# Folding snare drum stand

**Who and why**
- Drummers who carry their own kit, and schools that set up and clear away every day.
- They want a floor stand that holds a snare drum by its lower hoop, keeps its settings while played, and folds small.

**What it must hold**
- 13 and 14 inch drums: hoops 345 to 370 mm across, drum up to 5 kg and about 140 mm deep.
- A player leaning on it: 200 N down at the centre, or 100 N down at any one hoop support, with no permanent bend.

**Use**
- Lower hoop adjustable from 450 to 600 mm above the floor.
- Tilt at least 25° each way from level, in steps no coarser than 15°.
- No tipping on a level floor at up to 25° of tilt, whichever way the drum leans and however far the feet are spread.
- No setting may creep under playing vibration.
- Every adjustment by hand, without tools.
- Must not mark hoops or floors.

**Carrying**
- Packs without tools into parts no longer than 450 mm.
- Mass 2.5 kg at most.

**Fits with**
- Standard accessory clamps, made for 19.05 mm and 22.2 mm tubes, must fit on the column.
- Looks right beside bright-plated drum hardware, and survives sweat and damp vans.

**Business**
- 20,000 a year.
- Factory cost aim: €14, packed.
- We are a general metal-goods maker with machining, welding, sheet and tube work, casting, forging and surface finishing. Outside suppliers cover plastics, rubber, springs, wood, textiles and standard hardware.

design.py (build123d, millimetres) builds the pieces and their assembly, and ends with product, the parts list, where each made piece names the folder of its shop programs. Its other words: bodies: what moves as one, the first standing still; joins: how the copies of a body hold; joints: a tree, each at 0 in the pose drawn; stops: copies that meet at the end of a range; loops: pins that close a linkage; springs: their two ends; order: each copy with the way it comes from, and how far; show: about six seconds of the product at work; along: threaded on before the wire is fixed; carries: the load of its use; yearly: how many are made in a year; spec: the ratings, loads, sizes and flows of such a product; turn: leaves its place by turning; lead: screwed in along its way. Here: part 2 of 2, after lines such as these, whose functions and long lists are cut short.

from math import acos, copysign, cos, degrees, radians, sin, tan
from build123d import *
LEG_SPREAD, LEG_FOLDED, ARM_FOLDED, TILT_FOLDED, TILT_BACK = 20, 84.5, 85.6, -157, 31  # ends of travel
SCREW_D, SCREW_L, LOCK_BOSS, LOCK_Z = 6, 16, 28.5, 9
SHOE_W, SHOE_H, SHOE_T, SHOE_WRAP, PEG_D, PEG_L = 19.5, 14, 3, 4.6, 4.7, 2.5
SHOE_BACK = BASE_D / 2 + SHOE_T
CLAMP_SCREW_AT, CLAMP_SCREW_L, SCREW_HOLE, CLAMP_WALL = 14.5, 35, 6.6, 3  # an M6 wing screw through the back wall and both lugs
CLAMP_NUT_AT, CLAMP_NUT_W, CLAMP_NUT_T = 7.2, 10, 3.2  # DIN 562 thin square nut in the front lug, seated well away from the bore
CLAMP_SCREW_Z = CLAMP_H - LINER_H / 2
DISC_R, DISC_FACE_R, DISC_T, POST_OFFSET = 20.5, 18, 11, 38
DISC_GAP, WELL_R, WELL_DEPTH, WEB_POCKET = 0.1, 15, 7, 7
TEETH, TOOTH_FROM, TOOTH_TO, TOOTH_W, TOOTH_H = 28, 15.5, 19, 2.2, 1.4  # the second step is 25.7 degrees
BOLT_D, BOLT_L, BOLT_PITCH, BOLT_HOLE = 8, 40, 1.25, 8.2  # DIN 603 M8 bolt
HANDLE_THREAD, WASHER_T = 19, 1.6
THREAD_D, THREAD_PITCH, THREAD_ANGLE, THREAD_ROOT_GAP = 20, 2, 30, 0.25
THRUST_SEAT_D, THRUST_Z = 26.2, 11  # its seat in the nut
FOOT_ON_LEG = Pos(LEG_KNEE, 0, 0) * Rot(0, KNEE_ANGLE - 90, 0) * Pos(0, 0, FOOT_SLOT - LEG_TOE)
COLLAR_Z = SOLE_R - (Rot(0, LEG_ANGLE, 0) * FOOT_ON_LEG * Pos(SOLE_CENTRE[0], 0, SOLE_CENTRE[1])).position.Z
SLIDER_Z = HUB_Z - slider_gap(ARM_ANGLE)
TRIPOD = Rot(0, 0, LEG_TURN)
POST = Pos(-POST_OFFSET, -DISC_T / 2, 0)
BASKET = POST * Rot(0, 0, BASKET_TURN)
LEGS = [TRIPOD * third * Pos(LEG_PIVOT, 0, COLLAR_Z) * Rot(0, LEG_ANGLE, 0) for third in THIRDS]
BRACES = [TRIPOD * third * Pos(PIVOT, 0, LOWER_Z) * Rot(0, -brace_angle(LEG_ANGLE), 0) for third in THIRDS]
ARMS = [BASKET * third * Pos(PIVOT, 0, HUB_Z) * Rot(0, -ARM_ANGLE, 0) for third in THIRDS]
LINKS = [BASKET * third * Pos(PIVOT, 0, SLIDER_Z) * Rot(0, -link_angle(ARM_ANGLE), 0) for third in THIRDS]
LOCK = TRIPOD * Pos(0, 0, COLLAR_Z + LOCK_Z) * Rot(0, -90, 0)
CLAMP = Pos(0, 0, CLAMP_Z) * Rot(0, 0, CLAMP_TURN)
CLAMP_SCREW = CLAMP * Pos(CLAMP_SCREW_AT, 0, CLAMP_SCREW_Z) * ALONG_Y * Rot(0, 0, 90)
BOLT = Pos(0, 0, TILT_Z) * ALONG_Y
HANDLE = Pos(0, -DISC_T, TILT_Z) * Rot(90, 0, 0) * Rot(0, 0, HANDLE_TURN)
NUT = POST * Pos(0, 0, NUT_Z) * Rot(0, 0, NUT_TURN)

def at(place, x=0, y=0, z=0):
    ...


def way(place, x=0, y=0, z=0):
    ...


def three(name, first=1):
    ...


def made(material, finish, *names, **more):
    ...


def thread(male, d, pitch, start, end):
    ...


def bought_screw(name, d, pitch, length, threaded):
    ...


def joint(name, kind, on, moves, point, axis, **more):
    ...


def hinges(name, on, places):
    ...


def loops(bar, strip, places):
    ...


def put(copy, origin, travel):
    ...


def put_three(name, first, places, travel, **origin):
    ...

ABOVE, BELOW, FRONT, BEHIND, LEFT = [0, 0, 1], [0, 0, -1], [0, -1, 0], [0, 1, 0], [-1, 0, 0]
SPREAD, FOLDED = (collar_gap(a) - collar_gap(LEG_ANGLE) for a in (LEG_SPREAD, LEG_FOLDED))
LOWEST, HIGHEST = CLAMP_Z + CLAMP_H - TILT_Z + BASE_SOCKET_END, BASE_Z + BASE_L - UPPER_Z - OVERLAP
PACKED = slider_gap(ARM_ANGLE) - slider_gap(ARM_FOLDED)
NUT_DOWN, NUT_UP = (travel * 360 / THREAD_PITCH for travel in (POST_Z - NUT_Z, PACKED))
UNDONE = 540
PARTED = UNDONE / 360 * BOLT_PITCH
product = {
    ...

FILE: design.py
    "pieces": {
        **made("mild steel S235", "chrome", "Leg", "Brace", "Post"),
        **made("structural steel S355", "chrome", "Base tube", "Upper tube", "Arm", "Link"),
        **made("zinc", "chrome", "Lower collar", "Height clamp", "Tilter base", "Tilter head", "Slider", "Hub"),
        **made("zinc", "chrome", "Leg collar",
               threads=[{"male": False, "d": SCREW_D, "pitch": 1, "from": [-LOCK_BOSS, 0, LOCK_Z], "to": [-SHOE_BACK, 0, LOCK_Z]}]),
        **made("zinc", "chrome", "T handle", threads=thread(False, BOLT_D, BOLT_PITCH, 0, HANDLE_THREAD)),
        **made("zinc", "zinc", "Lock shoe"),
        **made("free-cutting steel 11SMnPb30", "chrome", "Basket nut"),
        **made("cold-heading steel C10C", "chrome", "Nut handle"),
        **made("cold-heading steel C10C", "nickel", "Fork rivet", "Leg rivet", "Arm rivet", set=True),
        **made("rubber EPDM", "black rubber", "Foot", "Tip"),
        **made("PA6-GF30", "#ece8d0 plastic", "Liner"),
        **made("acetal (POM)", "white plastic", "Tube plug"),
        **made("stainless steel 304", "stainless steel", "Release spring"),
        "Wing screw": bought_screw("DIN 316 wing screw", SCREW_D, 1, SCREW_L, SCREW_L),
        "Clamp screw": bought_screw("DIN 316 wing screw", SCREW_D, 1, CLAMP_SCREW_L, CLAMP_SCREW_L),
        "Tilter bolt": bought_screw("DIN 603 square-neck bolt", BOLT_D, BOLT_PITCH, BOLT_L, 22),
        "Nut": {"bought": "DIN 562 thin square nut M6", "material": "steel", "finish": "zinc steel",
                "threads": thread(False, SCREW_D, 1, -CLAMP_NUT_T, 0)},
        "Clamp washer": {"bought": "ISO7089 M6"},
        "Tilter washer": {"bought": "ISO7089 M8"},
        "Thrust washer": {"bought": "DIN 7603 polyamide washer 20 x 26 x 1.5", "material": "PA6", "finish": "white plastic"},
        "Spring pin": {"bought": "ISO 8752 spring pin 3x24", "material": "spring steel", "finish": "blackened steel"},
        "Long spring pin": {"bought": "ISO 8752 spring pin 3x28", "material": "spring steel", "finish": "blackened steel"},
        "Drive stud": {"bought": "ISO 8746 round-head grooved pin 3x4", "material": "steel", "finish": "nickel"},
    },
    # Shoe, square nut, washers and rivets have a little play, and the liner's band opens and shuts
    "bodies": {
        "base": ["Base tube-1"],
        "leg collar": ["Leg collar-1", "Lock shoe-1", *three("Fork rivet")],
        "leg lock": ["Wing screw-1"],
        "clamp screw": ["Clamp screw-1"],
        "column": ["Upper tube-1", "Tube plug-1", "Tilter base-1", "Spring pin-1", "Release spring-1"],
        "bolt": ["Tilter bolt-1"],
        "handle": ["T handle-1"],
        "head": ["Tilter head-1", "Tilter washer-1", "Post-1", "Spring pin-2", "Hub-1", "Spring pin-3", *three("Fork rivet", 7)],
        "nut": ["Basket nut-1", "Nut handle-1", "Nut handle-2"],
        "washer": ["Thrust washer-1"],
        "slider": ["Slider-1", *three("Fork rivet", 10)],
        **{f"leg {n}": [f"Leg-{n}", f"Foot-{n}", f"Leg rivet-{n}"] for n in (1, 2, 3)},
        **{f"brace {n}": [f"Brace-{n}"] for n in (1, 2, 3)},
        **{f"arm {n}": [f"Arm-{n}", f"Tip-{n}", f"Arm rivet-{n}"] for n in (1, 2, 3)},
        **{f"link {n}": [f"Link-{n}"] for n in (1, 2, 3)},
    },
    "joins": [[a, b, "press"] for a, b in [
        ("Base tube-1", "Lower collar-1"), ("Long spring pin-1", "Lower collar-1"),
        ("Base tube-1", "Height clamp-1"), ("Drive stud-1", "Height clamp-1"),
        ("Upper tube-1", "Tilter base-1"), ("Spring pin-1", "Tilter base-1"),
        ("Post-1", "Tilter head-1"), ("Spring pin-2", "Tilter head-1"), ("Post-1", "Hub-1"), ("Spring pin-3", "Hub-1"),
        # The rubber is stretched on; pips keep each foot, and the arm's bend each tip
        *zip(three("Leg"), three("Foot")), *zip(three("Arm"), three("Tip"))]] + [
        ["Liner-1", "Height clamp-1", "snap"], ["Tube plug-1", "Upper tube-1", "snap"],
        ["Nut handle-1", "Basket nut-1", "solder"], ["Nut handle-2", "Basket nut-1", "solder"]],  # silver-brazed before plating
    "joints": [
        joint("leg lock", "screw", "leg collar", "leg lock", at(LOCK, z=LOCK_BOSS - SCREW_D), way(LOCK, z=1),
              pitch=1, range=[0, 4320], comes_out=True),
        joint("fold", "slide", "base", "leg collar", [0, 0, COLLAR_Z], ABOVE, range=[SPREAD, FOLDED],
              after={"leg lock": 360}, holds_by=["Lock shoe-1", "Base tube-1"], lifted=True),
        # No riveted pivot turns all round: its loop and the stops of the fold, nut and pack give it its range
        *hinges("leg", "leg collar", LEGS), *hinges("brace", "base", BRACES),
        joint("clamp", "screw", "base", "clamp screw", at(CLAMP_SCREW, z=-CLAMP_NUT_AT - CLAMP_NUT_T / 2), way(CLAMP_SCREW, z=1),
              pitch=1, range=[0, 1800], comes_out=True),
        # The range ends at the least safe overlap
        joint("height", "turn-slide", "base", "column", at(CLAMP, z=CLAMP_SCREW_Z), ABOVE,
              range={"slide": [LOWEST, HIGHEST], "turn": [-180, 180]},
              after={"clamp": 360}, holds_by=["Liner-1", "Upper tube-1"], comes_out=True),
        # The bolt is only keyed by its square neck, and floats while the handle is undone
        joint("bolt", "slide", "column", "bolt", at(BOLT, z=DISC_T - 2), BEHIND, range=[0, PARTED], after={"handle": UNDONE}),
        joint("handle", "screw", "bolt", "handle", at(HANDLE), FRONT, pitch=BOLT_PITCH, range=[0, 5040], comes_out=True),
        # It locks at whole teeth, and folds until the basket, however that is set, comes to the column
        joint("tilt", "turn-slide", "column", "head", at(BOLT), FRONT, range={"slide": [0, PARTED], "turn": [TILT_FOLDED, TILT_BACK]},
              after={"handle": UNDONE, "tilt.slide": PARTED}, holds_by=["Tilter head-1", "Tilter base-1"]),
        # The nut lifts the washer, and the washer the slider, until the basket is shut; the arms can also be swung up by hand
        joint("nut", "screw", "head", "nut", at(NUT), ABOVE, pitch=THREAD_PITCH, range=[NUT_DOWN, NUT_UP], after={"pack": 0}),
        joint("thrust", "slide", "head", "washer", at(NUT, z=THRUST_Z), ABOVE),
        joint("pack", "slide", "washer", "slider", at(POST, z=SLIDER_Z), ABOVE, range=[0, PACKED], holds_by="hand"),
        *hinges("arm", "head", ARMS), *hinges("link", "slider", LINKS),
    ],
    "loops": [*loops("leg", "brace", BRACES), *loops("arm", "link", LINKS),
              # No pin: the basket's weight keeps the washer in its seat on the nut
              {"between": ["nut", "washer"], "at": at(NUT, z=THRUST_Z), "axis": ABOVE}],
    "stops": [
        {"joint": "fold", "at": SPREAD, "between": ["Leg-1", "Leg collar-1"]},
        {"joint": "fold", "at": FOLDED, "between": ["Leg-1", "Brace-1"]},
        {"joint": "height.slide", "at": LOWEST, "between": ["Tilter base-1", "Liner-1"]},
        {"joint": "tilt.turn", "at": TILT_BACK, "between": ["Tilter head-1", "Tilter base-1"]},
        {"joint": "nut", "at": NUT_DOWN, "between": ["Basket nut-1", "Tilter head-1"]},
        {"joint": "pack", "at": 0, "between": ["Slider-1", "Thrust washer-1"]},
        {"joint": "pack", "at": PACKED, "between": ["Tip-1", "Tip-2"]},
    ],
    "springs": [{"copy": "Release spring-1", "from": ["column", at(BOLT, z=WELL_DEPTH)], "to": ["head", at(BOLT, z=-WELL_DEPTH)]}],
    # Before each pin or stud goes in, the tube or post is drilled through the hole in the casting that has been pressed on
    "order": [
        {"put": ["Base tube-1"]}, put("Lower collar-1", BELOW, 30), put("Long spring pin-1", way(TRIPOD, x=-1), 30),
        {"group": "collar", "steps": [{"put": ["Leg collar-1"]}, {"put": ["Lock shoe-1"], "path": [way(LOCK, z=-PEG_L - 1), [0, 0, 25]]}]},
        put("@collar", ABOVE, 110), put("Wing screw-1", way(LOCK, z=1), 20),
        put("Height clamp-1", ABOVE, 25), put("Drive stud-1", way(CLAMP, y=1), 10),
        *put_three("Leg", 1, LEGS, 30, x=1), *put_three("Fork rivet", 1, LEGS, 16, y=1),
        *put_three("Brace", 1, BRACES, 25, x=1), *put_three("Fork rivet", 4, BRACES, 16, y=1), *put_three("Leg rivet", 1, LEGS, 16, y=1),
        *put_three("Foot", 1, [p * FOOT_ON_LEG for p in LEGS], 35, z=-1),
        {"group": "liner", "steps": [{"put": ["Liner-1"]}, put("Nut-1", way(CLAMP, y=-1), 10)]},
        put("@liner", ABOVE, 25), put("Clamp washer-1", way(CLAMP, y=1), 10), put("Clamp screw-1", way(CLAMP, y=1), 40),
        {"group": "basket", "steps": [
            {"put": ["Basket nut-1"]}, put("Nut handle-1", way(NUT, x=1), 10), put("Nut handle-2", way(NUT, x=-1), 10),
            {"put": ["Post-1"], "path": [[0, 0, 36], [0, 0, 30]], "lead": THREAD_PITCH, "at": at(POST)},
            put("Tilter head-1", BELOW, 35), put("Spring pin-2", LEFT, 30),
            put("Thrust washer-1", ABOVE, 75), put("Slider-1", ABOVE, 75), put("Hub-1", ABOVE, 25), put("Spring pin-3", way(BASKET, x=-1), 30),
            *put_three("Link", 1, LINKS, 25, x=1), *put_three("Fork rivet", 10, LINKS, 16, y=1),
            *put_three("Arm", 1, ARMS, 25, x=1), *put_three("Fork rivet", 7, ARMS, 16, y=1), *put_three("Arm rivet", 1, ARMS, 16, y=1),
            *[{"put": [f"Tip-{n}"], "along": f"Arm-{n}"} for n in (1, 2, 3)]]},  # stretched over the bent end
        {"group": "top", "steps": [
            {"put": ["Upper tube-1"]}, put("Tube plug-1", BELOW, 20),
            put("Tilter base-1", ABOVE, 35), put("Spring pin-1", LEFT, 30), put("Tilter bolt-1", BEHIND, 45),
            put("Release spring-1", FRONT, 40), put("@basket", FRONT, 40), put("Tilter washer-1", FRONT, 25), put("T handle-1", FRONT, 25)]},
        put("@top", ABOVE, 200),
    ],
    "show": [
        {"move": {"nut": -2880, "pack": 0}, "seconds": 1.1},
        {"move": {"nut": 0, "pack": 0}, "seconds": 1},
        {"move": {"clamp": 360, "handle": UNDONE, "tilt.slide": PARTED}, "seconds": 0.4},
        {"move": {"height.slide": 90, "tilt.turn": -720 / TEETH}, "seconds": 1},
        {"move": {"height.slide": 0, "tilt.turn": 0}, "seconds": 0.8},
        {"move": {"clamp": 0, "handle": 0, "tilt.slide": 0, "leg lock": 360}, "seconds": 0.4},
        {"move": {"fold": FOLDED, "pack": 0, "nut": NUT_UP}, "seconds": 1.1},
        {"move": {"fold": 0, "pack": 0, "nut": 0}, "seconds": 0.9},
    ],
    "carries": [{"on": three("Tip"), "newtons": 50}],
    "spec": {"grams": 2100, "work": [{"drive": "nut", "by": "hand", "out": "thrust", "travel": 40, "newtons": 300}],
             "loads": [{"on": "Hub-1", "newtons": 200, "way": BELOW}, {"on": "Tip-1", "newtons": 100, "way": BELOW},
                       *[{"joint": name, "newton_metres": torque} for name, torque in
                         (("nut", 1.5), ("handle", 4), ("clamp", 2), ("leg lock", 2))]]},
}
